**Kick-off: overhead crane and conveyor table for reinforcement cages**

Small precast concrete works still carry long reinforcement cages to their moulds with slings and six people. They want an overhead gantry crane that grips a cage along its length, with its runway and a conveyor table, to fit in existing halls. We plan six sets a year. The first buyer has one line and can't stop it for long.

**Cages:** up to 14 m long, 915 to 935 mm wide, up to 280 mm high, 500 kg evenly spread. They sag unless held at least every 1.2 m.

**Work:**
- The table carries at 533 mm, takes cages lengthwise at either end and moves them at 10 m/min or more.
- The crane takes a cage from the table, clears 1.5 m obstacles and sets it on bearers 150 mm high and 700 mm wide beside the moulds, 1.7 m from the table's centre line.
- Lifting at least 7 m/min, travel at least 18 m/min, 60 lifts a shift.
- The cage stays within 50 mm of its place when the crane starts or stops.
- It stays gripped if power or air fails.

**Hall:**
- Runway brackets stand in two lines 15,505 mm apart, with seats 4,582 mm above the floor. Each line has three pairs of M16 anchors, 2,850 mm apart; each pair is 72 mm wide. Below the brackets the hall is open beyond both lines.
- The cage line's middle is 8,543 mm from one bracket line.
- The roof steel starts at 6.4 m. Cement dust is everywhere.
- Supply is 400 V, 32 A. Installed motors total 6 kW at most.

**Limits:** 6 t for the whole installation. EN 15011 applies, with a proof lift at 125 per cent. Cost ex works should stay under €90,000.

**Shop:** we are a crane and steelwork builder with welding, machining, cutting, forming and painting, and a store of inch-size steel. Foundries, forges, moulders, gear cutters and heat treaters are within a day's drive.

## Design

**1. What governs the design**

The payload is light; the length isn't. I allow 800 kg for a lifting beam and 4.3 t for the loaded crane, both estimates. The hard demands are keeping a 14 m cage from swinging and holding it if the air fails.

Ropes alone won't do. On 2.5 m of rope, a sudden stop from 0.33 m/s gives a swing of 0.33/√(9.81/2.5), about 170 mm. The limit is 50 mm.

**2. Folding arms stop the swing**

- Rigid masts guided over a 1.7 m deep bridge would end at 5.1 m with the beam down. After 1.6 m of lift they reach 6.7 m, through the roof steel.
- I use three folding knee linkages. They carry no payload and need no height above the bridge.

Each arm is 1,530 mm between pins, in 63.5 mm square tube. The upper pair is 800 mm apart and the lower pair 590 mm, so they pass at the knee. Stopping 1,300 kg at 0.25 m/s² takes 325 N. Shared by six arms, taken as 3.06 m cantilevers, that bends them about 5 mm, plus hinge play. The brake stops the crane in 140 mm, so at 0.4 m/s² or more; coming suddenly, that makes at least 17 mm.

The hinges swing at most 240 times a shift, counting the empty return, so greased bronze bushes serve. The outer knees fold toward each other. The falls of rope lean to cancel the middle knee's push.

**3. A deep lattice bridge**

Two rolled beams at runway height are simpler. Their hinges would sit near 4.9 m, with arms at least 2.2 m long that bend three times as far. A deep bridge brings the hinges down to 3.3 m.

Plate webs of 6 mm would add about 1.6 t over tube posts and diagonals, taking the installation to 6.8 t. So it is a lattice: 101.6 mm square bottom chords, 152.4 by 101.6 mm top chords, 1.7 m between their centres.

With the bridge's own weight spread and everything else put at mid-span, the moment is 109 kN m. That is 32 kN a chord, or about 25 MPa at the sleeve hole.

The bottom chords stay central over the cage line. End struts at 37 and 69 degrees take up the unequal distances to the rails.

**4. Two ropes, eight lifting points**

Two 7 mm ropes with four falls each lift the beam at eight sheaves. The beam bends under its load, so it is welded with its ends 30 mm high. I estimate it then hangs straight within 6 mm.

The deflection sheaves stand 700 mm from the drum, which keeps the ropes' sideways angle under 4 degrees. At the lowest level 2.4 dead turns remain on the drum.

**5. Hooks that close together and stay closed**

Eighteen stations carry a hook on each side; the widest gap is 1,060 mm. A cylinder at every station would mean 18 locks and their hoses. One shaft for all, driven in the middle, would twist about 13 degrees if an end hook jammed. Four shafts with a cylinder each are the compromise.

- The cylinders have a 63 mm bore and run at 3 bar, giving 935 N. On a 190 mm lever that is 180 N m.
- If one hook jams, its link takes about 3.9 kN and bends the 28.6 mm shaft with up to 0.9 kN m. With each span taken alone, that is about 400 MPa in the plain shaft but about 750 MPa across the 8 mm pin hole, which is the yield of hardened and tempered 42CrMo4 at this size. The shafts fail this rough check: they need a sum over all their bearings and, if that leaves too little margin, a thicker section.
- Spring-applied rod locks hold 2 kN without air. I estimate 0.8 kN pushing back if one zone carries the whole load.
- Each toe is cut to rise 6 degrees toward a 9 mm lip, and the shut lever's tilt makes that nearly 13, so the cage's edge bar draws its hook shut.

**6. The table is narrower than the cage**

The table's rails measure 781 mm over their outer faces. The closed lips stand 815 mm apart and pass with 17 mm each side. Channel rails open inward and hold the returning chains.

**7. One travel motor in the middle**

A motor at one end would leave the far wheel 19 mm behind at 100 N m. Driven near mid-span, both ends lag by nearly 10 mm and differ by 0.4 mm. A 31.75 mm line shaft joins them.

The driven wheels carry 63 per cent of the weight. At a friction of 0.12 they grip with 3.2 kN.

**8. Drives**

| Axis | Needs | Has |
|---|---|---|
| Hoist drum | 1,430 kg (beam, cage and half the linkages) on eight falls, two ropes at 110.5 mm: 390 N m | 625 N m; brake 60 N m × 63.4 |
| Travel | 1.1 kN to accelerate, 0.6 kN to roll | 2.0 kN |
| Table | 570 kg at 0.2 friction: 1.1 kN | 150 N m / 76 mm = 2.0 kN |

The worst wheel carries about 14.5 kN on two 6207 bearings, 7.3 kN each against a dynamic rating near 25 kN.

**9. Making six a year for the price**

No pattern, die or mould pays back at this volume.

- Frames: sawn inch-size stock, drilled in jigs, welded, then painted with seats masked.
- Levers, links, cheeks and brackets: laser-cut plate, with working holes reamed, bored or tapped afterwards.
- Guards: cut and folded sheet.
- Wheels: turned from ductile iron bar, since 24 a year don't justify a casting pattern.
- Hoist frame and carriages: bored or reamed in line after welding, because welding moves them.
- Bought: motors, reducers, cylinders, compressor, chains, ropes, bearings and all electrical units.

Dust calls for sealed bearings in the wheels and drum, and an enclosed conductor line. The sheaves' 6004 bearings aren't specified as sealed yet and must be; the cabinet's filter grade is still to be chosen.

**10. Cables and air**

Power cables run on brackets along one top chord. A coiled lead takes air and 24 V to the beam. An emergency stop removes motor torque, closes the brakes and vents the beam's air, so the rod locks clamp.

**11. Assembly and service**

1. Anchor the runway, switch post and table.
2. Weld and paint the bridge; press in the hinge bushes.
3. Thread in the line shaft; bolt and dowel on the carriages.
4. Fit travel drive, hoist, compressor and cabinet.
5. Hang the arms, build the beam and pin it to them.
6. Tie the beam up under the bridge, lift the crane onto its rails, reeve the ropes and level the beam with the turnbuckles.
7. Set the limits and make the proof lift.

Hinges are greased through nipples. The cabinet is serviced from a lift.

**12. Check against the brief**

- Cage width and support: met; lips open to 997 mm for a 935 mm cage, 1,060 mm widest gap, 200 mm beyond the end hooks on a 14 m cage.
- Cage height: not met at 280 mm; with the lips just under a 280 mm cage, the beam clears its top by only 6 mm, and its 6 mm out of straight can use that up. Hook levers 30 mm longer below the pivot give about 36 mm, here and at the bearers; the toes then rise to 1.64 m, and the shanks need reshaping to keep the shut lips 815 mm apart.
- Table: met; 533.5 mm high, 11 m/min.
- Obstacles: met; toes rise to 1.67 m.
- Bearers: not met at 280 mm, for the same reason; lips can drop to about 118 mm and close to 815 mm apart, but over a 280 mm cage the beam touches its top with the lips at about 144 mm.
- Reach: met; 1,965 mm from the table's centre line to the working limit.
- Speeds: met; 7.9 m/min lifting, 20 m/min travel.
- 50 mm sway: to be tested. Lengthwise only the ropes hold the beam; I estimate 20 mm from plumb.
- Grip without power or air: to be tested with the rod locks.
- Hall: met; the cabinet's top is at 5.76 m, and oversize anchor holes give 4 mm each way.
- Motors and supply: met; 5.6 kW in all, drawing about 17 A of the 32 A.
- Mass: met by estimate; 5.2 t.
- Duty and EN 15011: not shown; fatigue at 60 lifts a shift and the standard's load cases must be calculated before release.
- Proof lift: to be tested with 625 kg.
- Cost: not costed; it needs suppliers' quotes and our shop hours. Stock sections, one travel motor and no tooling serve it.
- Line standstill: open; I must plan the installation hours and ask the buyer how long the line can stop.

Two weak spots I can't accept: the ladder stops 2,020 mm above the floor, less than 40 mm over the highest raised cage, so it needs steps below it. That invites a fall, so the ladder must go, and the hoist and travel drive be serviced from a boom lift. The travel chain's guard is open at the top and leaves most of the lower sprocket uncovered. It must be closed on top and carried down round that sprocket, clear of the top chord. The model still has the old ladder, guard, hook levers and gripper shafts, and all four hold up its release.

design.py (build123d, millimetres) builds the pieces and their assembly, and ends with product, the parts list, where each made piece names the folder of its shop programs. Its other words: bodies: what moves as one, the first standing still; joins: how the copies of a body hold; joints: a tree, each at 0 in the pose drawn; stops: copies that meet at the end of a range; loops: pins that close a linkage; couples: gears, screws, belts and cables; cables: drawn only; order: each copy with the way it comes from, and how far; show: about six seconds of the product at work; stands: false if it is held, hung or bolted down; mounted: what a wall, door or bench holds; carries: the load of its use; yearly: how many are made in a year; spec: the ratings, loads, sizes and flows of such a product; drives: what moves each axis; tools: tool points with their payload; tolerances: datums, sizes and fits that matter, by piece. Part 1 of 5:

FILE: design.py
"""Lattice-bridge handling crane with a knee-guided gripper beam, its runway and its chain table.

x runs along the bridge, y along the runway, z up from the floor. Sections and plates are inch stock.
"""

from collections import defaultdict, namedtuple
from contextlib import contextmanager
from math import acos, asin, atan2, cos, degrees, hypot, pi, radians, sin, sqrt, tan

from build123d import *


PX, NX, PY, NY, UP, DOWN = (1, 0, 0), (-1, 0, 0), (0, 1, 0), (0, -1, 0), (0, 0, 1), (0, 0, -1)
SIDES = (-1, 1)
ON_BASE = (Align.CENTER, Align.CENTER, Align.MIN)

Section = namedtuple("Section", "kind w h wall r", defaults=(0, 0, 0))
Hole = namedtuple("Hole", "at along d depth tap ream blind", defaults=(False, False, False))
Cut = namedtuple("Cut", "section length start end holes", defaults=(0, 0, ()))  # start, end: slant of the saw cuts
Turned = namedtuple("Turned", "outside inside holes", defaults=((), ()))  # outlines as (radius, z), z rising
Fold = namedtuple("Fold", "across legs length thickness radius back_holes leg_holes", defaults=((), ()))  # a U of sheet, over its outer faces; holes for M6
Keyseat = namedtuple("Keyseat", "middle length width depth")
Mount = namedtuple("Mount", "body at cheek ear up")  # a sheave's place; ear: the side in x of its rope guards; up: -1 if it hangs

# ---------------------------------------------------------------- stock
T_SHEET, T_SHIM, T_PANEL, T_LIGHT, T_PLATE, T_THICK, T_HEAVY = 3.04, 4.76, 6.35, 7.94, 9.53, 12.7, 19.05
CHORD = Section("box", 101.6, 101.6, 4.76, 8)
TOP_CHORD = Section("box", 101.6, 152.4, 6.35, 10)
WEB = Section("box", 57.15, 57.15, 3.18, 5)
BRACE = Section("box", 44.45, 44.45, 3.18, 5)
BEARER = Section("box", 76.2, 76.2, 4.76, 7)
ARM = Section("box", 63.5, 63.5, 3.18, 5)
RAIL = Section("box", 50.8, 152.4, 3.18, 5)
RUNG = Section("box", 50.8, 50.8, 3.18, 5)
STILE = Section("box", 28.575, 28.575, 2.4, 6)
PITCHES = {5: 0.8, 6: 1, 8: 1.25, 10: 1.5, 12: 1.75, 16: 2, 20: 2.5}  # ISO 261 coarse threads
CLEAR = {5: 5.5, 6: 6.6, 8: 9, 10: 11, 12: 13.5, 16: 17.5}  # ISO 273 clearance holes
HEXAGONS = {8: (13, 5.3), 10: (16, 6.4), 12: (18, 7.5), 20: (30, 12.5)}  # across flats, head height
LOCK_NUTS = {12: (10.8, 14.4), 20: (18, 24)}
PLAY = 1  # end play of hinges and shafts
LEAD = 1  # lead-in chamfers
KEY_TIGHT, KEY_FREE = 0.03, 0.05  # DIN 6885 keyways: P9 in a shaft, D10 in a hub
WASHER = (13, 24, 2.5)  # ISO 7089 M12

# ---------------------------------------------------------------- bridge
TRUSS_Y, CHORD_Z, TOP_UNDER = 550, 3300, 4920
KINK_X, SPLICE_X, END_POST_X, POST_X = 6200, 3400, 6130, 2040
NEAR_END, FAR_END = -8460, 6880
NEAR_STRUT, FAR_STRUT = 37, 69  # degrees above level
CHORD_IN, CHORD_OUT = TRUSS_Y - CHORD.w / 2, TRUSS_Y + CHORD.w / 2
CHORD_UNDER, CHORD_TOP = CHORD_Z - CHORD.h / 2, CHORD_Z + CHORD.h / 2
TOP_Z, TOP_TOP = TOP_UNDER + TOP_CHORD.h / 2, TOP_UNDER + TOP_CHORD.h
WEB_HEIGHT, WEB_Z = TOP_UNDER - CHORD_TOP, (TOP_UNDER + CHORD_TOP) / 2
STRUT_TIE_Z = 4080
BASE_X, BASE_FROM = 1050, -740  # cross beams of the machinery base
DECK_X, DECK_Y, DECK = 1010, -345, (680, 300)  # compressor deck
DECK_TIES, HOSE_X, HOSE_Y, VALVE_Y = (820, 1200), 160, -30, 20
LADDER_FOOT, LADDER_LEAN, LADDER_LENGTH = (-1670, 2020), 9.5, 3180
LADDER_Y, LADDER_WIDTH = -210, 360
LADDER_FIRST, LADDER_PITCH, LADDER_RUNGS, LADDER_RUNG_D = 25, 225, 13, 19.05
HANDRAIL_D, HANDRAIL_WALL, HANDRAIL_R, HANDRAIL_HIGH, HANDRAIL_X, HANDRAIL_Y = 25.4, 2.4, 80, 340, -1075, -450

# ---------------------------------------------------------------- knee linkages
HINGES = {"near": (-6000, 1), "middle": (-70, -1), "far": (6000, -1)}  # x, and the way the knee folds
ARM_LENGTH, BEAM_Z = 1530, 580
LIFT, DROP = 1500, 100
KNEE_Z = (CHORD_Z + BEAM_Z) / 2
KNEE_OUT = sqrt(ARM_LENGTH**2 - (CHORD_Z - KNEE_Z) ** 2)
HINGE_D, BOSS_D, BOSS_LENGTH, ARM_SHORT = 38.1, 69.85, 96, 16
BUSH_SEAT, BUSH_TIGHT, BUSH_BORE, BUSH_LENGTH, BUSH_FLANGE = 45, 0.07, 38.3, 36, (60, 8)
SLEEVE_D, SLEEVE_HOLE, SLEEVE_BORE, SLEEVE_PROUD = 63.5, 50, 40, 2
COLLAR_D, COLLAR_LENGTH, CROSS_PIN = 63.5, 30, 10
UPPER_Y = 400
LOWER_Y = UPPER_Y - BOSS_LENGTH - BUSH_FLANGE[1] - PLAY
HUB_STEP = BOSS_LENGTH / 2 + PLAY + BUSH_FLANGE[1]  # from an arm's middle to the sleeve or collar beside it
COLLAR_Y = UPPER_Y + HUB_STEP + COLLAR_LENGTH / 2
KNEE_BAND = Fold(2 * LOWER_Y - ARM.w, 270, 120, T_SHEET, 40)
KNEE_BAND_AT, KNEE_STAY_AT, KNEE_STAY_LENGTH = (140, -175), 70, 125  # from the knee
KNEE_BRACE_AT, KNEE_BRACE_D = (40, 340), 15.875  # up the near and the far arm
KNEE_BRACE_OUT = (ARM.h + KNEE_BRACE_D) / 2  # on the arms' outer faces, it clears the inner rope at the lowest level
GREASE_AT, GREASE_HOLE, NIPPLE_THREAD = BUSH_LENGTH / 2, 4, (6, 5.5)  # DIN 71412 nipples

# ---------------------------------------------------------------- beam and grippers
RAIL_Y, BEAM_END = 445, 6900  # spliced with its ends 30 high, it hangs straight within 6 at any load; drawn as it hangs
RAIL_IN, RAIL_OUT = RAIL_Y - RAIL.w / 2, RAIL_Y + RAIL.w / 2
RAIL_UNDER, RAIL_TOP = BEAM_Z - RAIL.h / 2, BEAM_Z + RAIL.h / 2
RAIL_LENGTH, RUNG_TOP = 2 * BEAM_END / 3, RAIL_UNDER + RUNG.h + RAIL.r
NEAR_PITCH, FAR_PITCH, HINGE_STATION, END_STATION = 800, 730, 6060, 6800
STATIONS = [-END_STATION, -HINGE_STATION, *(-5060 + NEAR_PITCH * k for k in range(6)), *(FAR_PITCH * k for k in range(8)), HINGE_STATION, END_STATION]
SHAFT_Y, SHAFT_Z, SHAFT_D = -110, 735, 28.575
HUB_BORE, BLOCK_BORE = 28.65, 28.75
CRANK_R, CRANK_LEAN, CRANK_HUB, EYE_R = 50, 12, 26, 15
JAW_Y, JAW_Z, JAW_UP, JAW_DOWN, JAW_WIDE, JAW_OPEN = 505, 625, 150, 455, 40, 6
# Loads are 915 to 935 wide and up to 280 high. Shut, the shanks stand 940 apart and the lips 815, which pass the table by 17.
SHANK_BACK, SHANK_FACE, TOE_HEEL, TOE_REACH, TOE_HIGH, TOE_TIP = -40, -15, 10, 50, 25, 12
TOE_RISE, LIP_HIGH, LIP_TOP, LIP_FOOT = 6, 9, 8, 13  # an edge bar on the rising seat draws its hook shut, and the lip keeps it there
LUG_HIGH, LINK_WIDE = 44, 32
LINK_PIN, PIVOT_PIN = (12, 10, 10, 16, 18, 9), (16, 20, 12, 18, 24, 11)  # ISO 7379: shoulder d, length, thread, length, head d, height
LEVER_R, LEVER_HUB = 190, 32
CYLINDER_FOOT, STROKE, BORE, CYLINDER_SIDE = (RAIL_Y, 765), 125, 63, 75  # ISO 15552
CYLINDER_EYE, CYLINDER_BODY, CYLINDER_CAP, PISTON, ROD_D, EYE_WIDE = 32, 121 + STROKE, 42, 37, 20, 19
ROD_OUT, ROD_NUT, ROD_EYE = 37, 8, 64  # ISO 15552 rod end, lock nut and ISO 8139 eye
ROD_LOCK = 76  # a spring clamps the rod with 2000 N whenever its air is off
BLOCK = Section("rect", 63.5, 44.45)
BLOCK_THICK, BLOCK_SCREWS = 30, 46
AIR_BAR = 3  # the regulator's setting: a blocked hook then twists its shaft with 180 N m and bends it with 3.9 kN
SET_COLLAR, SET_SCREW = (44.45, 16), (8, 8)
BESIDE_LEVER = T_HEAVY / 2 + PLAY + BLOCK_THICK / 2
CONDUIT, CONDUIT_Z, CONDUIT_FROM, CONDUIT_LENGTH = Section("tube", 12.7, 12.7, 1.6), 727, {-1: -2300, 1: 2400}, 3550  # on the far rail, for the end cylinders' sensor leads
CONDUIT_POSTS, GROMMET = [100 + 1120 * k for k in range(4)], ((14, 3), 10, 8, 6)  # the grommet's flange, neck, length and bore

# ---------------------------------------------------------------- ropes and hoist
ROPE_D, SHEAVE_D, SHEAVE_WIDE, ROPE_R, GROOVE_R, GROOVE_FLARE = 7, 240, 29, 113, 3.7, 22.5
SHEAVE_BEARING = (20, 42, 12)  # 6004
CHEEK_GAP, CHEEK_WIDE, CHEEK_HIGH, AXLE_HEAD, AXLE_FLATS, AXLE_LENGTH, AXLE_THREAD = 39.5, 44, 140, (32, 8), 27, 88, 32
ROPE_GUARD, ROPE_GUARD_GAP, CHEEK_EAR = (8, 60), 2.5, 24  # pins across the rim keep a slack rope in its groove
ROPE_GUARDS = {"Sheave cheek": (0, 50), "Deflector cheek": (100, 180)}  # degrees from the cheek's foot
# The falls lean so that their pull along the bridge cancels that of the middle knee: the beam rises within 20 of plumb.
ANCHOR_X, BRIDGE_SHEAVES = 5600, (-3020, 3230)
END_FALLS, SHEAVE_PAIRS, INNER_SHEAVES = (-5600, 5750), (-3010, 3300), (-613, 590)  # on the beam
BEAM_SHEAVES = sorted([*INNER_SHEAVES, *(x + side * 2 * ROPE_R for x in SHEAVE_PAIRS for side in SIDES), *(x - side * ROPE_R for x, side in zip(END_FALLS, SIDES))])
BEAM_SHEAVE_Z, BRIDGE_SHEAVE_Z = RUNG_TOP + CHEEK_HIGH, CHORD_UNDER - CHEEK_HIGH
FALLS = 4
ANCHOR_DROP, TURNBUCKLE_LENGTH, THIMBLE_LENGTH, CLIP_PITCH, CLIPS, TAIL_LOOP = 40, 630, 90, 42, 4, 45
HOIST_X, HOIST_FEET, DEFLECTORS = 30, 130, 700  # deflection sheaves
BEARER_TOP = TOP_TOP + BEARER.h
HOIST_Z = BEARER_TOP + CHEEK_HIGH
HOIST_IN, HOIST_WIDE, HOIST_RATIO = 196, 340, 63.4
HOIST_PLATE, HOIST_REGISTER = 18, 100  # both plates are faced and bored in line once the hoist's frame is welded
HOIST_OUT, HOIST_PLATE_Y = HOIST_IN + HOIST_PLATE, HOIST_IN + HOIST_PLATE / 2
SIDE_PLATE, SIDE_PLATE_FROM, SIDE_PLATE_Y, SIDE_PLATE_CUT = (280, 250), 360, -585, 90  # on the near top chord, each side of the motor
DRUM_D, DRUM_ROOT, DRUM_BORE, DRUM_SEAT, DRUM_HALF, DRUM_HUB = 218, 213, 193.7, 196, 160, 20
GROOVE_PITCH, GROOVE_TURNS, GROOVE_TIP, GROOVE_ANGLE, GROOVE_FROM, DRUM_RELIEF = 8, 13, 3, 80, 8, 14
GROOVE_TO = GROOVE_FROM + GROOVE_PITCH * GROOVE_TURNS
DRUM_ROPE_R, DEAD_TURNS = (DRUM_ROOT + ROPE_D) / 2 + 0.5, 3
RELIEF_R, RELIEF_Y = DRUM_ROOT / 2 - 0.5, GROOVE_TO + DRUM_RELIEF / 2
ROPE_CLAMP_Y, ROPE_CLAMP_HIGH, ROPE_CLAMP_TURN, ROPE_SQUEEZE = 138, 12, (0, 40), 1  # two clamps on each rope's end
KEEPER_R, KEEPER_HALF, KEEPER_BAR = 115.5, 108, 40  # bars beside the drum keep slack turns in their grooves
ROPE_Y = {-1: 45, 1: -40}  # the deflection sheaves' planes keep each rope within 4 degrees of its groove (ISO 16625)
DRUM_BEARING, OUTPUT_D, OUTPUT_BORE, OUTPUT_KEY = (50, 90, 23), 50, 30, (14, 9, 50)
LANTERN_LENGTH, LANTERN_D, LANTERN_BORE, FLANGE_D, FLANGE_T, FLANGE_BOLTS = 110, 130, 110, 200, 14, 165
MOTOR_D, MOTOR_LENGTH, MOTOR_SHAFT, MOTOR_SPIGOT = 222, 448, (24, 50), (130, 3.5)  # IEC 60072 flange 165
REDUCER_D, REDUCER_LENGTH, REDUCER_BOLTS = 290, 190, 260
QUILL_D, QUILL_FROM, QUILL_TO, QUILL_KEY, COUPLING = 19, -271, 310, (6, 6, 28), (55, 78)

# ---------------------------------------------------------------- travel
LINE_Y, LINE_Z, LINE_D = -690, 5050, 31.75
WHEEL_D, WHEEL_FLANGE, WHEEL_WIDE, WHEEL_HUB, TREAD, IDLER_Y = 200, 230, 90, (46, 96), 48, 1160
WHEEL_BEARING, WHEEL_KEY = (35, 72, 17), (10, 8, 70)  # 6207; DIN 6885
CARRIAGE_HALF, CARRIAGE_OVER, CARRIAGE_UNDER, CARRIAGE_HIGH = 70, 170, 75, 210
CARRIAGE_FROM, CARRIAGE_TO = LINE_Y - CARRIAGE_OVER, IDLER_Y + CARRIAGE_OVER
HOUSING_SPIGOT, HOUSING_D, HOUSING_T, HOUSING_BOLTS = 90, 140, 12, 116
JOINT_BOLTS = [(y, z) for y in (-440, -150, 150, 440) for z in (-40, 100)]  # from the axle's height
DOWEL, JOINT_DOWELS = (12, 24), [(side * 300, 30) for side in SIDES]  # ISO 2338; reamed through both plates once the carriage is set square and in line
BUFFER, TRAVEL = (80, 80), (-2100, 1400)
SHOE_PLAY, SHOE_DOWN, SHOE_TOP, SHOE_SCREWS = 0.8, 25, -25, [(side * 35, -50) for side in SIDES]  # guide shoes on the near rail
TIGHT, JOURNAL_TIGHT = 0.01, 0.005  # on the radius, for a ring that turns: N6 seat, k6 journal; a standing outer ring slides in H7
SPIGOT_PLAY, BORING_STOCK = 0.03, 6  # on the diameter of a register
RAILS_X = (NEAR_END - T_THICK - CARRIAGE_HALF, FAR_END + T_THICK + CARRIAGE_HALF)
AXLE_END, AXLE_REACH, SLEEVE_COUPLING, LINE_PIN, LINE_GAP = 70, 160, (50.8, 120), 8, 2
LINE_FROM = RAILS_X[0] + AXLE_REACH + LINE_GAP
LINE_LENGTH = (RAILS_X[1] - RAILS_X[0] - 2 * AXLE_REACH - 4 * LINE_GAP) / 3
DRIVE_X, DRIVE_Y, DRIVE_HIGH, DRIVE_FEET, DRIVE_MOTOR = -925, -670, 115, (130, 164), (140, 250)
DRIVE_SEAT = TOP_TOP + TOP_CHORD.h + T_HEAVY
DRIVE_Z = DRIVE_SEAT + T_SHIM + DRIVE_HIGH  # the shim sets the chain: 52 links want 16.5 pitches between the shafts
DRIVE_BASE, DRIVE_FOOT = (-95, 107), (160, 190, 15)
HANGERS, HANGER_BORE, HANGER_R, HANGER_BUSH = [*(-350 + 1610 * k for k in range(-4, 5)), DRIVE_X - 48], 40, 30, (48, 4)
SPROCKET = (19, 62, 11)  # ISO 606 12B-1: teeth, tip radius, width
CHAIN_WIDE, CHAIN_HIGH, CHAIN_PITCH, CHAIN_ROLLER, CHAIN_INSIDE = 22, 16, 19.05, 12, 11.7
GUARD_X, GUARD_HIGH, GUARD_SCREWS = DRIVE_X + 25, 360, (52, 70)  # its screws, from its back
GUARD_Z, GUARD_SCREWS_Z = TOP_TOP + 12 + GUARD_HIGH / 2, DRIVE_SEAT - T_HEAVY / 2
CHAIN_GUARD = Fold(200, 80, GUARD_HIGH, T_SHEET, 4, leg_holes=[(z, GUARD_SCREWS_Z - GUARD_Z) for z in GUARD_SCREWS])
CRANE_RAIL, RUNWAY_FLANGE, RUNWAY_WEB, RUNWAY_LENGTH = 38.1, Section("rect", 127, 12.7), Section("rect", 7.938, 304.8), 6000
RUNWAY_TOP = LINE_Z - WHEEL_D / 2 - CRANE_RAIL
SENSOR, SENSOR_SCREWS = (40, 118), ((-15, 46), (15, 106))  # EN 50041 housing
SENSOR_Y, SENSOR_Z, FLAG_LEAD = (LINE_Y + IDLER_Y) / 2, RUNWAY_TOP + 25, 150  # the end limit runs 12 over a flag, from 150 before each stop; the brake needs 140
SENSOR_AHEAD = 300  # the working limit for each way meets the flag so much sooner
SENSORS = {"front limit": SENSOR_Y - SENSOR_AHEAD, "end limit": SENSOR_Y, "rear limit": SENSOR_Y + SENSOR_AHEAD}
ANCHOR_HOLE, ANCHOR_GAUGE, ANCHORS_IN = 24, 72, 150  # on M16 anchors and shims each runway is set 4 each way for span, and level
STOPS_Y = (CARRIAGE_FROM - T_THICK - BUFFER[1] + TRAVEL[0], CARRIAGE_TO + T_THICK + BUFFER[1] + TRAVEL[1])

# ---------------------------------------------------------------- electrics and air
CABINET_X, CABINET, CABINET_WALL, CABINET_FEET, PANEL = -7800, (800, 250, 600), 2, (720, 160), (740, 540)
PANEL_SCREWS, PANEL_CLEAR = [(x, z) for x in (-350, 350) for z in (-250, 250)], 7  # ISO 273 coarse
DOOR_HINGES = (-200, 200)
INVERTERS, INVERTER, INVERTER_SCREWS = {"Hoist inverter": (-200, 130), "Travel inverter": (-40, 130)}, (110, 150, 170), 186
DIN_RAIL_Z, DIN_RAIL_LENGTH, DIN_SCREWS = -170, 680, 660
CABINET_FLOOR, PAD, EARTH_LUG = BEARER_TOP + T_THICK, 40, (26, 1.5)
CABINET_STUD, DOOR_STUD = (CABINET[0] / 2 - CABINET_WALL, 30, 225), (340, -90)  # welded earth studs
COMPRESSOR_FEET, VALVE_SCREWS, VALVE_PAD = (560, 250), 150, (80, 180)
SWITCH_Y, SWITCH_HIGH, SWITCH_SCREWS = -490, 150, 56
FAN, FAN_SCREWS, FAN_AT, LOUVRES = (120, 38), (105, 105), (-35, 400), (86, 9, 14, 7)  # louvres: length, width, pitch, count
CABLE_BRACKETS = [-7350 + 1160 * k for k in range(8)]
HOSE_D, COIL_D, COIL_TURNS, JUNCTION = 10, 80, 24, (70, 110, 55)
DUMP_VALVE = 50  # on the regulator's outlet
PLUG_R, BOX_SCREWS, VALVE_BASE, BOX_LUG = 36, 184, 9, 9
POST_Y, POST_TOP, SWITCH_PANEL, SWITCH_PANEL_Z = -2500, 1600, (500, 230), 1340  # a post on the floor holds the isolator and the table's starter
SUPPLY_BOX, SUPPLY_Z, STARTER_BOX, STARTER_Z = (120, 160, 110), 1520, (240, 160, 150), 1220
CONDUCTOR, CONDUCTOR_FROM, CONDUCTOR_LENGTH, CONDUCTOR_SCREW = (56, 88), -2350, 4000, 112  # enclosed conductor line on the near runway
CONDUCTOR_HANGERS, HANGER_SLOT = [CONDUCTOR_FROM + 200 + 900 * k for k in range(5)], 20
COLLECTOR_DOWN, TOWING_WIDE, TOWING_SCREWS = 60, 70, 36  # the collector is screwed to its arm, not towed in a fork
MODULES = {
    "Circuit breaker": (54, 70), "Main contactor": (45, 90), "Second contactor": (45, 90), "Brake contactor": (45, 90), "Motor protector": (45, 80),
    "Power supply": (60, 110), "Controller": (140, 75), "Safety relay": (45, 110), "Terminal row": (60, 45)}
MODULE_X = {name: 18 - DIN_RAIL_LENGTH / 2 + sum(w + 8 for w, _ in list(MODULES.values())[:k]) + MODULES[name][0] / 2 for k, name in enumerate(MODULES)}
GLANDS = {  # each lies under the unit that its cable ends on
    "hoist motor": (INVERTERS["Hoist inverter"][0], -30), "compressor": (MODULE_X["Motor protector"], 75), "travel motor": (INVERTERS["Travel inverter"][0] - 30, -30),
    "valves": (MODULE_X["Controller"] + 16, 75), "zone limit": (MODULE_X["Controller"] + 50, 75), "hoist limit": (MODULE_X["Terminal row"] - 12, 75),
    "hoist brake": (MODULE_X["Brake contactor"] - 8, 75), "dump valve": (MODULE_X["Safety relay"] + 16, 35), "travel brake": (MODULE_X["Brake contactor"] + 8, 35),
    "front limit": (MODULE_X["Controller"] - 52, 50), "rear limit": (MODULE_X["Controller"] - 18, 85), "end limit": (MODULE_X["Safety relay"] - 16, 68),
    "supply": (MODULE_X["Circuit breaker"], 75), "table link": (MODULE_X["Safety relay"] - 16, 30), "pendant": (MODULE_X["Safety relay"] + 16, 75), "earth": (MODULE_X["Terminal row"] + 22, 75)}
LANES, LANES_ABREAST = list(GLANDS)[:9], 6  # the cables that run along the near top chord, in two layers
STRAIN_EYE, PENDANT_EYE = (CABINET_X + CABINET_FEET[0] / 2, GLANDS["pendant"][1], TOP_TOP - ANCHOR_DROP), 26  # the pendant hangs on a steel wire
PENDANT_AT = (STRAIN_EYE[0] - PENDANT_EYE, STRAIN_EYE[1], 1900)

# ---------------------------------------------------------------- chain table
TABLE_RAILS, TABLE_TOP, TABLE_FROM, TABLE_LENGTH = (-1380, -650), 510, -7000, 4730
TABLE_TO, TABLE_FRAMES = TABLE_FROM + 3 * TABLE_LENGTH, [-6650, *(-4740 + 2440 * k for k in range(5)), 6940]  # the hooks pass between the legs
CHANNEL = Section("channel", 177.8, 50.8, 4.76)  # the rails open inward, and the chains return inside them
TRACK = Section("rect", 9.525, 9.525)  # the rollers run on it, and it guides the side plates
TABLE_GUIDE = Section("box", 31.75, 28.575, 2.4, 4)
FOOT, LEG_DOWN, SET_DOWN = 140, 40, 300  # at that lift the toes' lips stand 15 under the chains' top
TABLE_SPROCKET, TABLE_SHAFT_D, TABLE_OVER = (25, 80, 11), 31.75, 110
TABLE_LINKS = 1546
TABLE_CENTRES = (TABLE_LINKS - TABLE_SPROCKET[0]) / 2 * CHAIN_PITCH
TABLE_IDLER_X = TABLE_FROM - TABLE_OVER + TABLE_CENTRES
TAKE_UP_LENGTH, TAKE_UP_BOLTS, TAKE_UP_SLOT, TAKE_UP_TAIL = 60, 56, (-5, 25), 60  # the idler's plates slide in slots, pushed by jack screws
JACK_HIGH, JACK_GAP, JACK_LENGTH = 8, 10, 55
HOOD_R, HOOD_REACH, HOOD_BEND, CHAIN_GAP = 92, 220, 4, 3  # hood, tray and wall box the sprockets in, 20 below the chains' top
HOOD_SLOT, HOOD_SCREWS, TRAY_SCREWS = 62, (-95, 30), (-60, 110)  # from the shaft
COVER_LENGTH, COVER_TO = 850, -6030  # it lies between the chains and below their top, so that loads pass over it

# Each gripper zone: its length of shaft, the x of the cylinder's lever, and its other bearings.
END_RUNG = BEAM_END - RUNG.w / 2 - RAIL.r
Zone = namedtuple("Zone", "start end lever bearings")
ZONES = [
    Zone(-6895, -3895, -6150, (-END_RUNG, BEAM_SHEAVES[0], -4700, -3960)),
    Zone(-3885, -1840, -1960, (-3820, *BEAM_SHEAVES[1:3])),
    Zone(-1080, 3288, 2260, (-940, *INNER_SHEAVES, HOSE_X, 1400, BEAM_SHEAVES[5])),
    Zone(3298, 6895, 6130, (*BEAM_SHEAVES[6:], 4700, END_RUNG)),
]


# ================================================================ geometry that follows from the sizes
def polar(r, angle):
    return r * cos(radians(angle)), r * sin(radians(angle))


def circle_of(diameter, count, first=45):
    return [polar(diameter / 2, first + 360 * k / count) for k in range(count)]


def corners(size):
    return [(a * size[0] / 2, b * size[1] / 2) for a in SIDES for b in SIDES]


def slope_between(run, section):
    """The angle of a brace that fills the truss's height, short of 3 mm each end, between two posts."""
    rise = WEB_HEIGHT - 6
    return degrees(atan2(rise, run) - asin(section.h / hypot(run, rise)))


def leaning(origin, length, lean):
    """(y, z) at that length from origin, leaning from upright toward +y."""
    return origin[0] + length * sin(radians(lean)), origin[1] + length * cos(radians(lean))


def distance(a, b):
    return hypot(b[0] - a[0], b[1] - a[1])


def pitch_radius(sprocket):
    return CHAIN_PITCH / 2 / sin(pi / sprocket[0])


def through(points, d, thickness, **how):
    """Holes down through a plate that lies on z = 0."""
    return tuple(Hole((x, y, thickness), DOWN, d, thickness, **how) for x, y in points)


def across(places, d, size, **how):
    """Holes along z through a bar that lies along x."""
    return tuple(Hole((x, 0, size / 2), DOWN, d, size, **how) for x in places)


def sleeve_hole(x, section):
    return (Hole((x, -section.w / 2, 0), PY, SLEEVE_HOLE, section.w),)


def rod(d):
    return Section("round", d, d)


def round_outline(r, start, end, lead=LEAD):
    return [(r - lead, start), (r, start + lead), (r, end - lead), (r - lead, end)]


def bore_outline(r, start, end, lead=LEAD):
    return [(r + lead, start), (r, start + lead), (r, end - lead), (r + lead, end)]


LONG_RUN, SHORT_RUN, CROSS_RUN = END_POST_X - POST_X - WEB.w, POST_X - WEB.w, 2 * TRUSS_Y - WEB.w
LONG_SLOPE, SHORT_SLOPE, CROSS_SLOPE = slope_between(LONG_RUN, WEB), slope_between(SHORT_RUN, WEB), slope_between(CROSS_RUN, BRACE)
CROSS_LENGTH = CROSS_RUN / cos(radians(CROSS_SLOPE))
KNEE_BRACE_RUN = 2 * UPPER_Y
KNEE_BRACE_SLOPE = degrees(atan2(KNEE_BRACE_AT[1] - KNEE_BRACE_AT[0], KNEE_BRACE_RUN))
SHAFT_AT = (SHAFT_Y, SHAFT_Z)
CRANK_PINS = {side: leaning(SHAFT_AT, -side * CRANK_R, CRANK_LEAN) for side in SIDES}
JAW_PINS = {side: leaning((side * JAW_Y, JAW_Z), JAW_UP, -side * JAW_OPEN) for side in SIDES}
CYLINDER_LENGTH = CYLINDER_EYE + CYLINDER_BODY + ROD_LOCK + ROD_OUT + ROD_NUT + ROD_EYE  # pin to pin, drawn in
FOOT_REACH, FOOT_LEAN = distance(SHAFT_AT, CYLINDER_FOOT), atan2(CYLINDER_FOOT[0] - SHAFT_Y, CYLINDER_FOOT[1] - SHAFT_Z)
LEVER_LEAN = degrees(FOOT_LEAN - acos((FOOT_REACH**2 + LEVER_R**2 - CYLINDER_LENGTH**2) / (2 * FOOT_REACH * LEVER_R)))
LEVER_PIN = leaning(SHAFT_AT, LEVER_R, LEVER_LEAN)
UPPER_HALF, LOWER_HALF, KNEE_HALF = CHORD_OUT + SLEEVE_PROUD, RAIL_OUT + SLEEVE_PROUD, COLLAR_Y + COLLAR_LENGTH / 2 + 6
TABLE_GAUGE = TABLE_RAILS[1] - TABLE_RAILS[0]
TABLE_HALF = (TABLE_GAUGE + CHANNEL.h) / 2  # to the rails' outer faces
TABLE_INSIDE, TABLE_UNDER = 2 * (TABLE_HALF - CHANNEL.wall), TABLE_TOP - CHANNEL.w
TABLE_SHAFT_Z = TABLE_TOP + TRACK.h + CHAIN_ROLLER / 2 - pitch_radius(TABLE_SPROCKET)  # the chain leaves its sprocket level with the track
OVER_SHAFT, UNDER_SHAFT = TABLE_TOP - TABLE_SHAFT_Z, TABLE_SHAFT_Z - TABLE_UNDER
TAKE_UP_AT = TABLE_IDLER_X - TABLE_TO - TAKE_UP_LENGTH / 2  # from the idler shaft to the bolts
HOOD_WIDE, HOOD_EDGES = 2 * (TABLE_HALF + T_THICK + 3), [side * (TABLE_HALF + T_THICK / 2) for side in SIDES]
HOOD_HOLES, HOOD_SLOT_FROM = [(x, y) for x in HOOD_SCREWS for y in HOOD_EDGES], HOOD_R + T_SHEET - HOOD_SLOT
TRAY_HOLES = [(x, y) for x in TRAY_SCREWS for y in HOOD_EDGES]
TABLE_TIE = Section("box", 50.8, 101.6, 3.18, 5)
TIE_UNDER = TABLE_TOP - CHANNEL.wall - TABLE_TIE.h

HANDRAIL_WIDE, HANDRAIL_STEP = HOIST_X - DEFLECTORS - HANDRAIL_X, TOP_CHORD.h - BEARER.h
VALVE_Z = RUNG_TOP + T_LIGHT
HOSE_FOOT, HOSE_HEAD = VALVE_Z + 70, CHORD_UNDER - T_LIGHT - JUNCTION[2]
ANCHOR_Z = CHORD_TOP - ANCHOR_DROP
THIMBLE_Z = ANCHOR_Z - TURNBUCKLE_LENGTH + 7.4
CLIPS_Z = [THIMBLE_Z - THIMBLE_LENGTH - 10 - CLIP_PITCH * k for k in range(CLIPS)]
DECK_Z = CHORD_UNDER + BEARER.h + T_PLATE
SWITCH_AT = (BASE_X, SWITCH_Y - T_LIGHT, TOP_TOP + TOP_CHORD.h + SWITCH_HIGH)
RUNWAY_FROM, RUNWAY_Z = (STOPS_Y[0] + STOPS_Y[1] - RUNWAY_LENGTH) / 2, RUNWAY_TOP - RUNWAY_FLANGE.h - RUNWAY_WEB.h / 2
CONDUCTOR_AT, CONDUCTOR_X = (RAILS_X[0] + RUNWAY_WEB.w / 2, 0, RUNWAY_Z), BOX_LUG + CONDUCTOR[0] / 2  # on the web; from there to its middle
BOXES_X = RAILS_X[0] + BEARER.w / 2 + T_LIGHT
ROPE_RATIO = pi * DRUM_ROPE_R / 180 / FALLS  # mm of lift for a degree of the drum
BEAM_MOUNTS = [Mount("beam", (x, 0, BEAM_SHEAVE_Z), "Sheave cheek", SIDES[k % 2], 1) for k, x in enumerate(BEAM_SHEAVES)]
BRIDGE_MOUNTS = [Mount("bridge", (x, 0, BRIDGE_SHEAVE_Z), "Sheave cheek", 1, -1) for x in BRIDGE_SHEAVES]
DEFLECTOR_MOUNTS = [Mount("bridge", (HOIST_X + side * DEFLECTORS, ROPE_Y[side], HOIST_Z), "Deflector cheek", side, 1) for side in SIDES]
CABINET_Z, LANES_Z = CABINET_FLOOR + CABINET[2] / 2, TOP_TOP - 25
MODULES_TOP, INVERTERS_UNDER = CABINET_Z + DIN_RAIL_Z + 45, CABINET_Z + INVERTERS["Hoist inverter"][1] - INVERTER[2] / 2
PLUG_AT = (RAILS_X[0] - 200, POST_Y + 600, PLUG_R)

# ---------------------------------------------------------------- the cutting list
NEAR_CHORD = Cut(CHORD, KINK_X - SPLICE_X, 0, -NEAR_STRUT / 2, sleeve_hole(-HINGES["near"][0] - SPLICE_X, CHORD))
FAR_CHORD = Cut(CHORD, KINK_X - SPLICE_X, 0, -FAR_STRUT / 2, sleeve_hole(HINGES["far"][0] - SPLICE_X, CHORD))
MIDDLE_CHORD = Cut(CHORD, SPLICE_X, holes=sleeve_hole(-HINGES["middle"][0], CHORD))
INNER_CHORD = Cut(CHORD, SPLICE_X)
TOP_CHORD_LONG = Cut(TOP_CHORD, -NEAR_END / 2)
TOP_CHORD_SHORT = Cut(TOP_CHORD, FAR_END - TOP_CHORD_LONG.length)
NEAR_END_STRUT, FAR_END_STRUT = (Cut(CHORD, (TOP_UNDER - CHORD_Z) / sin(radians(a)), a / 2, a - 90) for a in (NEAR_STRUT, FAR_STRUT))
TRUSS_POST = Cut(WEB, WEB_HEIGHT)
LONG_DIAGONAL = Cut(WEB, LONG_RUN / cos(radians(LONG_SLOPE)), LONG_SLOPE, LONG_SLOPE)
SHORT_DIAGONAL = Cut(WEB, SHORT_RUN / cos(radians(SHORT_SLOPE)), SHORT_SLOPE, SHORT_SLOPE)
CROSS_BRACE = Cut(BRACE, CROSS_LENGTH, CROSS_SLOPE, CROSS_SLOPE)
HALF_BRACE = Cut(BRACE, CROSS_LENGTH / 2 - BRACE.h / 2 / sin(radians(2 * CROSS_SLOPE)), CROSS_SLOPE, 2 * CROSS_SLOPE - 90)
CROSS_TIE = Cut(BEARER, 2 * CHORD_IN)
STRUT_TIE = Cut(Section("box", 152.4, 50.8, 3.18, 5), 2 * CHORD_IN)
LADDER_TIE = Cut(BRACE, 2 * CHORD_IN)
CROSS_BEARER = Cut(BEARER, 2 * CHORD_OUT)
BASE_BEAM = Cut(TOP_CHORD, CHORD_OUT - BASE_FROM)
SHORT_BASE_BEAM = Cut(TOP_CHORD, 2 * CHORD_OUT)
CABLE_BRACKET = Cut(Section("rect", 63.5, 9.525), 110)
LADDER_STILE = Cut(STILE, LADDER_LENGTH)
LADDER_RUNG = Cut(rod(LADDER_RUNG_D), LADDER_WIDTH - STILE.w)
KNEE_ARM = Cut(ARM, ARM_LENGTH - 2 * ARM_SHORT)
UPPER_SHAFT = Cut(rod(HINGE_D), 2 * UPPER_HALF, holes=across([UPPER_HALF + s * UPPER_Y for s in SIDES], CROSS_PIN, HINGE_D))
LOWER_SHAFT = Cut(rod(HINGE_D), 2 * LOWER_HALF, holes=across([LOWER_HALF + s * LOWER_Y for s in SIDES], CROSS_PIN, HINGE_D))
KNEE_SHAFT = Cut(rod(HINGE_D), 2 * KNEE_HALF, holes=across([KNEE_HALF + s * y for s in SIDES for y in (LOWER_Y, COLLAR_Y)], CROSS_PIN, HINGE_D))
KNEE_BRACE = Cut(rod(KNEE_BRACE_D), KNEE_BRACE_RUN / cos(radians(KNEE_BRACE_SLOPE)))
KNEE_STAY = Cut(Section("rect", 12.7, 12.7), KNEE_STAY_LENGTH)
END_RAIL = Cut(RAIL, RAIL_LENGTH, holes=sleeve_hole(HINGES["far"][0] - RAIL_LENGTH / 2, RAIL))
MIDDLE_RAIL = Cut(RAIL, RAIL_LENGTH, holes=sleeve_hole(HINGES["middle"][0] + RAIL_LENGTH / 2, RAIL))
BEAM_RUNG = Cut(RUNG, 2 * RAIL_IN)
SENSOR_CONDUIT = Cut(CONDUIT, CONDUIT_LENGTH)
CONDUIT_POST = Cut(Section("rect", 19.05, 25.4), CONDUIT_Z - CONDUIT.w / 2 - RAIL_TOP)
POST_HIGH = SHAFT_Z - BLOCK.h / 2 - RUNG_TOP
BEARING_POST = Cut(Section("rect", BLOCK.w, 25.4), POST_HIGH, holes=tuple(Hole((POST_HIGH, s * BLOCK_SCREWS / 2, 0), NX, 8, 16, tap=True, blind=True) for s in SIDES))
BEARING_BLOCK = Cut(BLOCK, BLOCK_THICK, holes=(Hole((0, 0, 0), PX, BLOCK_BORE, BLOCK_THICK), *(Hole((BLOCK_THICK / 2, s * BLOCK_SCREWS / 2, BLOCK.h / 2), DOWN, CLEAR[8], BLOCK.h) for s in SIDES)))
CRANK_PIN_WAY = Vector(0, *polar(1, 90 + LEVER_LEAN - CRANK_LEAN))  # on a gripper shaft whose lever's pin lies along z
GRIPPER_SHAFTS = [
    Cut(rod(SHAFT_D), z.end - z.start, holes=across([z.lever - z.start], LINE_PIN, SHAFT_D)
        + tuple(Hole(tuple(CRANK_PIN_WAY * SHAFT_D / 2 + (x - z.start, 0, 0)), tuple(-CRANK_PIN_WAY), LINE_PIN, SHAFT_D) for x in STATIONS if z.start < x < z.end))
    for z in ZONES]
PIN_IN = SLEEVE_COUPLING[1] / 4  # from a shaft's end to its coupling pin
LINE_SHAFT = Cut(rod(LINE_D), LINE_LENGTH, holes=across((PIN_IN, LINE_LENGTH - PIN_IN), LINE_PIN, LINE_D))  # one length is sawn and drilled to suit the welded span
SPROCKET_PIN = 22  # from the teeth to the pin in the hub
DRIVEN_LINE_SHAFT = LINE_SHAFT._replace(holes=LINE_SHAFT.holes + across([DRIVE_X - SPROCKET_PIN - LINE_FROM - LINE_LENGTH - LINE_GAP], CROSS_PIN, LINE_D))
QUILL_SHAFT = Cut(rod(QUILL_D), QUILL_TO - QUILL_FROM)
QUILL_SEATS = [Keyseat(x, QUILL_KEY[2], QUILL_KEY[0] - KEY_TIGHT, 3.5) for x in (18, QUILL_SHAFT.length - 18)]
RUNWAY_TOP_FLAT = Cut(RUNWAY_FLANGE, RUNWAY_LENGTH)
RUNWAY_FLAT = Cut(RUNWAY_FLANGE, RUNWAY_LENGTH, holes=tuple(
    Hole((x, side * ANCHOR_GAUGE / 2, RUNWAY_FLANGE.h / 2), DOWN, ANCHOR_HOLE, RUNWAY_FLANGE.h) for x in (ANCHORS_IN, RUNWAY_LENGTH / 2, RUNWAY_LENGTH - ANCHORS_IN) for side in SIDES))
RUNWAY_UPRIGHT = Cut(RUNWAY_WEB, RUNWAY_LENGTH, holes=tuple(Hole((y - RUNWAY_FROM, -RUNWAY_WEB.w / 2, CONDUCTOR_SCREW), PY, 6, RUNWAY_WEB.w, tap=True) for y in CONDUCTOR_HANGERS))
RUNWAY_RAIL = Cut(Section("rect", CRANE_RAIL, CRANE_RAIL), STOPS_Y[1] - STOPS_Y[0])
RUNWAY_STOP = Cut(Section("rect", 101.6, 38.1), 230)
LIMIT_FLAG = Cut(Section("rect", 50.8, 25.4), FLAG_LEAD + SENSOR_AHEAD + SENSOR[0])
SWITCH_POST = Cut(BEARER, POST_TOP - T_PLATE)
TABLE_RAIL = Cut(CHANNEL, TABLE_LENGTH)
MIDDLE_TRACK, END_TRACK = Cut(TRACK, TABLE_LENGTH), Cut(TRACK, TABLE_LENGTH - 10, 0, -60)  # a ramp leads the rollers on
TAKE_UP_BLOCK = Cut(Section("rect", CHANNEL.h, 120.65), TAKE_UP_LENGTH, holes=tuple(Hole((TAKE_UP_LENGTH / 2, CHANNEL.h / 2, s * TAKE_UP_BOLTS / 2), NY, 12, 18, tap=True, blind=True) for s in SIDES))
TABLE_CROSS = Cut(TABLE_TIE, TABLE_INSIDE)
FRONT_LEG = Cut(BEARER, TABLE_TOP - LEG_DOWN - T_PLATE)
REAR_LEG = Cut(BEARER, TIE_UNDER - T_PLATE)
CHAIN_GUIDE = Cut(TABLE_GUIDE, TABLE_LENGTH)
TABLE_PIN = TABLE_GAUGE / 2 - SPROCKET_PIN
TABLE_SHAFT_HALF = TABLE_HALF + T_THICK + 10
IDLER_SHAFT = Cut(rod(TABLE_SHAFT_D), 2 * TABLE_SHAFT_HALF, holes=across([TABLE_SHAFT_HALF + s * TABLE_PIN for s in SIDES], CROSS_PIN, TABLE_SHAFT_D))
WORM_BOX, WORM_FLANGE, WORM_FLANGE_D = (130, 140, 100), 30, 120  # side, depth, bolt circle
DRIVE_SHAFT = Cut(rod(TABLE_SHAFT_D), IDLER_SHAFT.length + WORM_BOX[1] + 25, holes=IDLER_SHAFT.holes + across([IDLER_SHAFT.length + WORM_BOX[1] + 5], CROSS_PIN, TABLE_SHAFT_D))


# ---------------------------------------------------------------- turned outlines
def radial_pin(z, d, size):
    return Hole((size / 2, 0, z), NX, d, size)


def nipple_hole(z, size):
    return Hole((size / 2, 0, z), NX, NIPPLE_THREAD[0], (size - BUSH_SEAT) / 2, tap=True)


def sleeve_outline(body, spigot):
    """A hinge sleeve: the bush sits in its body, and its spigot is welded through the chord or rail."""
    r, end = SLEEVE_HOLE / 2 - 0.1, body + spigot + SLEEVE_PROUD
    outside = [(SLEEVE_D / 2 - LEAD, 0), (SLEEVE_D / 2, LEAD), (SLEEVE_D / 2, body), (r, body), (r, end - LEAD), (r - LEAD, end)]
    inside = [(BUSH_SEAT / 2 + LEAD, 0), (BUSH_SEAT / 2, LEAD), (BUSH_SEAT / 2, BUSH_LENGTH + 1), (SLEEVE_BORE / 2, BUSH_LENGTH + 1), (SLEEVE_BORE / 2, end)]
    return Turned(outside, inside, (nipple_hole(GREASE_AT, SLEEVE_D),))


def flanged_bush(flange, seat, length, bore):
    """The flange lies below z = 0."""
    outside = [(flange[0] / 2 - 0.5, -flange[1]), (flange[0] / 2, 0.5 - flange[1]), (flange[0] / 2, 0), (seat / 2, 0), (seat / 2, length - LEAD), (seat / 2 - LEAD, length)]
    return Turned(outside, bore_outline(bore / 2, -flange[1], length, 0.5))


HALF_BOSS = BOSS_LENGTH / 2
PINNED_BOSS = Turned(round_outline(BOSS_D / 2, -HALF_BOSS, HALF_BOSS), bore_outline(HINGE_D / 2 + 0.1, -HALF_BOSS, HALF_BOSS), (radial_pin(0, CROSS_PIN, BOSS_D),))
KNEE_BOSS = Turned(PINNED_BOSS.outside, bore_outline(BUSH_SEAT / 2, -HALF_BOSS, HALF_BOSS), (nipple_hole(0, BOSS_D),))
HINGE_BUSH = flanged_bush(BUSH_FLANGE, BUSH_SEAT + BUSH_TIGHT, BUSH_LENGTH, BUSH_BORE)._replace(holes=(Hole((BUSH_SEAT / 2, 0, GREASE_AT), NX, GREASE_HOLE, (BUSH_SEAT - BUSH_BORE) / 2),))
HANGER_LINER = flanged_bush(HANGER_BUSH, HANGER_BORE + 0.8, T_THICK + 4, LINE_D + 0.45)
HANGER_WAIST = (HANGER_BORE / 2 + 0.05, 0, T_THICK + 0.4)  # it leaves a barb that snaps out behind the hanger
TABLE_LINER = flanged_bush((HANGER_BUSH[0], (RAIL.w - TABLE_SPROCKET[2]) / 2 - PLAY), HANGER_BORE + 0.1, T_THICK + 4, TABLE_SHAFT_D + 0.45)
CHORD_SLEEVE = sleeve_outline(CHORD_IN - UPPER_Y - HUB_STEP, CHORD.w)
RAIL_SLEEVE = sleeve_outline(RAIL_IN - LOWER_Y - HUB_STEP, RAIL.w)
KNEE_COLLAR = Turned(round_outline(COLLAR_D / 2, -COLLAR_LENGTH / 2, COLLAR_LENGTH / 2), bore_outline(HINGE_D / 2 + 0.1, -COLLAR_LENGTH / 2, COLLAR_LENGTH / 2), (radial_pin(0, CROSS_PIN, COLLAR_D),))
HALF_COUPLING = SLEEVE_COUPLING[1] / 2
LINE_COUPLING = Turned(round_outline(SLEEVE_COUPLING[0] / 2, -HALF_COUPLING, HALF_COUPLING), bore_outline(16, -HALF_COUPLING, HALF_COUPLING), tuple(radial_pin(s * (PIN_IN + LINE_GAP / 2), LINE_PIN, SLEEVE_COUPLING[0]) for s in SIDES))
HALF_SHEAVE, SEAT_R, SHEAVE_RIB = SHEAVE_WIDE / 2, SHEAVE_BEARING[1] / 2 - TIGHT, SHEAVE_WIDE / 2 - SHEAVE_BEARING[2]
SHEAVE = Turned(round_outline(SHEAVE_D / 2, -HALF_SHEAVE, HALF_SHEAVE), [(SEAT_R + LEAD, -HALF_SHEAVE), (SEAT_R, LEAD - HALF_SHEAVE), (SEAT_R, -SHEAVE_RIB), (SEAT_R - 3, -SHEAVE_RIB), (SEAT_R - 3, SHEAVE_RIB), (SEAT_R, SHEAVE_RIB), (SEAT_R, HALF_SHEAVE - LEAD), (SEAT_R + LEAD, HALF_SHEAVE)])
GROOVE_CENTRE = ROPE_R - ROPE_D / 2 + GROOVE_R
SPACER_LENGTH = 2 * SHEAVE_RIB  # three of them and both inner rings make the stack that the nut draws the cheeks onto
SHEAVE_SPACER = Turned([(12.7, 0), (12.7, SPACER_LENGTH)], [(10.1, 0), (10.1, SPACER_LENGTH)])
AXLE_R = SHEAVE_BEARING[0] / 2
SHEAVE_AXLE = Turned([(AXLE_HEAD[0] / 2 - LEAD, -AXLE_HEAD[1]), (AXLE_HEAD[0] / 2, LEAD - AXLE_HEAD[1]), (AXLE_HEAD[0] / 2, 0), (AXLE_R, 0), (AXLE_R, AXLE_LENGTH - 2), (AXLE_R - 2, AXLE_LENGTH)])
HUB_R, HALF_HUB, HALF_WHEEL, JOURNAL_R = WHEEL_HUB[0] / 2, WHEEL_HUB[1] / 2, WHEEL_WIDE / 2, WHEEL_BEARING[0] / 2
WHEEL = Turned([(HUB_R, -HALF_HUB), (HUB_R, -HALF_WHEEL), *round_outline(WHEEL_FLANGE / 2, -HALF_WHEEL, HALF_WHEEL, 3), (HUB_R, HALF_WHEEL), (HUB_R, HALF_HUB)], bore_outline(JOURNAL_R + 0.03, -HALF_HUB, HALF_HUB))
WHEEL_SEAT = Keyseat(0, WHEEL_KEY[2], WHEEL_KEY[0] - KEY_TIGHT, 5)
IDLE_AXLE = Turned(round_outline(JOURNAL_R + JOURNAL_TIGHT, -AXLE_END, AXLE_END))
DRIVE_AXLE = Turned([*IDLE_AXLE.outside[:2], (JOURNAL_R + JOURNAL_TIGHT, AXLE_END), (LINE_D / 2, AXLE_END + 3), (LINE_D / 2, AXLE_REACH - LEAD), (LINE_D / 2 - LEAD, AXLE_REACH)], holes=(Hole((0, LINE_D / 2, AXLE_REACH - PIN_IN), NY, LINE_PIN, LINE_D),))
HOUSING_IN = HALF_HUB + PLAY / 2 - CARRIAGE_HALF  # z = 0 bears on the carriage
HOUSING_DOWELS = circle_of(HOUSING_BOLTS, 2, 90)  # reamed in line through the welded carriage, they hold each wheel square
WHEEL_HOUSING = Turned(
    [(HOUSING_SPIGOT / 2 - LEAD, HOUSING_IN), (HOUSING_SPIGOT / 2, HOUSING_IN + LEAD), (HOUSING_SPIGOT / 2, 0), (HOUSING_D / 2, 0), (HOUSING_D / 2, HOUSING_T - LEAD), (HOUSING_D / 2 - LEAD, HOUSING_T)],
    [(WHEEL_BEARING[1] / 2 + LEAD, HOUSING_IN), (WHEEL_BEARING[1] / 2, HOUSING_IN + LEAD), (WHEEL_BEARING[1] / 2, HOUSING_IN + WHEEL_BEARING[2]), (31, HOUSING_IN + WHEEL_BEARING[2]), (31, HOUSING_T)],
    through(circle_of(HOUSING_BOLTS, 4), CLEAR[10], HOUSING_T) + through(HOUSING_DOWELS, DOWEL[0], HOUSING_T, ream=True))

DRUM = Turned(
    round_outline(DRUM_D / 2, -DRUM_HALF, DRUM_HALF),
    [(DRUM_SEAT / 2, -DRUM_HALF), (DRUM_SEAT / 2, DRUM_HUB / 2 - DRUM_HALF), (DRUM_BORE / 2, DRUM_HUB / 2 - DRUM_HALF), (DRUM_BORE / 2, DRUM_HALF - DRUM_HUB / 2), (DRUM_SEAT / 2, DRUM_HALF - DRUM_HUB / 2), (DRUM_SEAT / 2, DRUM_HALF)],
    tuple(Hole((*polar(DRUM_D / 2, -turn), s * ROPE_CLAMP_Y), (*polar(-1, -turn), 0), 10, (DRUM_D - DRUM_BORE) / 2, tap=True) for s in SIDES for turn in ROPE_CLAMP_TURN))
HUB_FACE = DRUM_HALF + DRUM_HUB / 2  # each hub's z = 0 is its inner face
HUB_DISC = round_outline(DRUM_SEAT / 2 - 0.05, 0, DRUM_HUB)
JOURNAL_FROM = HOIST_IN - HUB_FACE + DRUM_HUB
IDLE_HUB = Turned([*HUB_DISC, (30, DRUM_HUB), (30, JOURNAL_FROM), (DRUM_BEARING[0] / 2 + JOURNAL_TIGHT, JOURNAL_FROM), *round_outline(DRUM_BEARING[0] / 2 + JOURNAL_TIGHT, 0, JOURNAL_FROM + DRUM_BEARING[2])[2:]], [(OUTPUT_BORE / 2, 0), (OUTPUT_BORE / 2, JOURNAL_FROM + DRUM_BEARING[2])])
DRIVE_HUB_LENGTH = 55
DRIVE_HUB = Turned([(42, DRUM_HUB - DRIVE_HUB_LENGTH), (42, 0), *HUB_DISC], bore_outline(OUTPUT_D / 2 + 0.015, DRUM_HUB - DRIVE_HUB_LENGTH, DRUM_HUB))
REGISTER_R = (HOIST_REGISTER - SPIGOT_PLAY) / 2
LANTERN_SEAT, LANTERN_RECESS = DRUM_BEARING[2] + PLAY - HOIST_PLATE, LANTERN_LENGTH - MOTOR_SPIGOT[1] - PLAY / 2
LANTERN = Turned(
    [(REGISTER_R - LEAD, -HOIST_PLATE), (REGISTER_R, LEAD - HOIST_PLATE), (REGISTER_R, 0), *round_outline(FLANGE_D / 2, 0, LANTERN_LENGTH)],
    [(DRUM_BEARING[1] / 2 + LEAD, -HOIST_PLATE), (DRUM_BEARING[1] / 2, LEAD - HOIST_PLATE), (DRUM_BEARING[1] / 2, LANTERN_SEAT), (40, LANTERN_SEAT), (40, FLANGE_T), (LANTERN_BORE / 2, FLANGE_T),
     (LANTERN_BORE / 2, LANTERN_RECESS), (MOTOR_SPIGOT[0] / 2, LANTERN_RECESS), *bore_outline(MOTOR_SPIGOT[0] / 2, 0, LANTERN_LENGTH, LEAD / 2)[2:]],
    (*(Hole((x, y, 0), UP, CLEAR[10], FLANGE_T) for x, y in circle_of(FLANGE_BOLTS, 4)), *(Hole((x, y, LANTERN_LENGTH), DOWN, CLEAR[10], FLANGE_T) for x, y in circle_of(FLANGE_BOLTS, 4, 0))))
WHEEL_WAIST = (WHEEL_D / 2, -TREAD / 2, TREAD / 2)  # square recesses: radius, from, to
LANTERN_WAIST = (LANTERN_D / 2, FLANGE_T, LANTERN_LENGTH - FLANGE_T)
DRUM_WAISTS = [(RELIEF_R, a, b) for a, b in ((-GROOVE_TO - DRUM_RELIEF, -GROOVE_TO), (-GROOVE_FROM, GROOVE_FROM), (GROOVE_TO, GROOVE_TO + DRUM_RELIEF))]
WHEEL_KEYWAY, HUB_KEYWAY = (WHEEL_KEY[0] + KEY_FREE, JOURNAL_R + 3.3), (OUTPUT_KEY[0] + KEY_FREE, OUTPUT_D / 2 + 3.8)  # width, top from the axis

# ---------------------------------------------------------------- holes that are drilled in plates after cutting
JAW_HOLES = through([(0, 0)], PIVOT_PIN[0] + 0.1, T_HEAVY, ream=True) + through([(0, JAW_UP)], LINK_PIN[2], T_HEAVY, tap=True)
LUG_HOLES = through([(0, 0)], PIVOT_PIN[2], T_HEAVY, tap=True)
NEAR_LINK, FAR_LINK = (distance(CRANK_PINS[s], JAW_PINS[s]) for s in SIDES)
NEAR_LINK_HOLES, FAR_LINK_HOLES = (through([(0, 0), (length, 0)], LINK_PIN[0] + 0.1, T_PLATE, ream=True) for length in (NEAR_LINK, FAR_LINK))
SHAFT_HOLE = through([(0, 0)], HUB_BORE, T_HEAVY)
CRANK_HOLES = (Hole((CRANK_HUB, 0, T_HEAVY / 2), NX, LINE_PIN, 2 * CRANK_HUB), *through([(0, s * CRANK_R) for s in SIDES], LINK_PIN[2], T_HEAVY, tap=True))
LEVER_HOLES = (Hole((LEVER_HUB, 0, T_HEAVY / 2), NX, LINE_PIN, 2 * LEVER_HUB), *through([(0, LEVER_R)], PIVOT_PIN[2], T_HEAVY, tap=True))
GUARD_PINS = {cheek: [polar((SHEAVE_D + ROPE_GUARD[0]) / 2 + ROPE_GUARD_GAP, angle - 90) for angle in angles] for cheek, angles in ROPE_GUARDS.items()}
CHEEK_HOLES = {cheek: through([(0, 0)], SHEAVE_BEARING[0] + 0.2, T_PLATE, ream=True) + through(pins, ROPE_GUARD[0], T_PLATE) for cheek, pins in GUARD_PINS.items()}
ANCHOR_HOLES = through([(0, 0)], CLEAR[12], T_THICK)
HANGER_HOLES = through([(0, 0)], HANGER_BORE, T_THICK)
HOUSING_HOLES = through([(y + a, b) for y in (LINE_Y, IDLER_Y) for a, b in circle_of(HOUSING_BOLTS, 4)], 10, T_THICK, tap=True)
HOUSING_HOLES += through([(y + a, b) for y in (LINE_Y, IDLER_Y) for a, b in circle_of(HOUSING_BOLTS, 2, 0)], DOWEL[0], T_THICK, ream=True)
OUTER_PLATE_HOLES = HOUSING_HOLES + through([(y + a, SENSOR_Z - LINE_Z + b) for y in SENSORS.values() for a, b in SENSOR_SCREWS], 5, T_THICK, tap=True)
DOWEL_HOLES = through(JOINT_DOWELS, DOWEL[0], T_THICK, ream=True)
INNER_PLATE_HOLES = HOUSING_HOLES + through(JOINT_BOLTS, 12, T_THICK, tap=True) + DOWEL_HOLES
BUFFER_Z = 40
BUFFER_PLATE_HOLES = through([(0, BUFFER_Z)], 12, T_THICK, tap=True) + through(SHOE_SCREWS, 8, T_THICK, tap=True)
KEEPER_BACK = HOIST_WIDE / 2 + KEEPER_BAR
KEEPER_HOLES = tuple(Hole((KEEPER_BACK, s * HOIST_PLATE_Y, T_HEAVY / 2), NX, CLEAR[8], KEEPER_BAR) for s in SIDES)
KEEPER_THREADS = tuple(Hole((s * HOIST_WIDE / 2, 0, HOIST_PLATE / 2), (-s, 0, 0), 8, 18, tap=True, blind=True) for s in SIDES)
MOTOR_PLATE_HOLES = through(circle_of(FLANGE_BOLTS, 4), 10, HOIST_PLATE, tap=True) + KEEPER_THREADS
REDUCER_PLATE_HOLES = through(circle_of(REDUCER_BOLTS, 4), CLEAR[12], HOIST_PLATE) + KEEPER_THREADS
GUARD_INSIDE = CHAIN_GUARD.across - 2 * T_SHEET
DRIVE_BASE_HOLES = through(corners(DRIVE_FEET), 10, T_HEAVY, tap=True)
DRIVE_BASE_HOLES += tuple(Hole((GUARD_X + BASE_X - z, s * GUARD_INSIDE / 2, T_HEAVY / 2), (0, -s, 0), 6, 15, tap=True, blind=True) for z in GUARD_SCREWS for s in SIDES)
DECK_HOLES = through(corners(COMPRESSOR_FEET), 8, T_PLATE, tap=True)
FILTER_AT = (-318, -95)
DECK_HOLES += through([FILTER_AT], 16, T_PLATE, tap=True)
VALVE_PAD_HOLES = through([(0, s * VALVE_SCREWS / 2) for s in SIDES], 6, T_LIGHT, tap=True)
SWITCH_HOLES = through([(s * SWITCH_SCREWS / 2, SWITCH_HIGH) for s in SIDES], 6, T_LIGHT, tap=True)
PANEL_HOLES = through([*((x, z + s * INVERTER_SCREWS / 2) for x, z in INVERTERS.values() for s in SIDES), *((s * DIN_SCREWS / 2, DIN_RAIL_Z) for s in SIDES)], 5, T_PANEL, tap=True)
PAD_HOLES = through([(0, 0)], 8, T_THICK, tap=True)
SWITCH_PANEL_HOLES = through([(SWITCH_PANEL_Z - z, s * BOX_SCREWS / 2) for z in (SUPPLY_Z, STARTER_Z) for s in SIDES], 6, T_LIGHT, tap=True)
HOOD_THREADS = tuple(Hole((-HOOD_R, y, T_THICK / 2), PX, 6, 15, tap=True, blind=True) for y in HOOD_SCREWS)
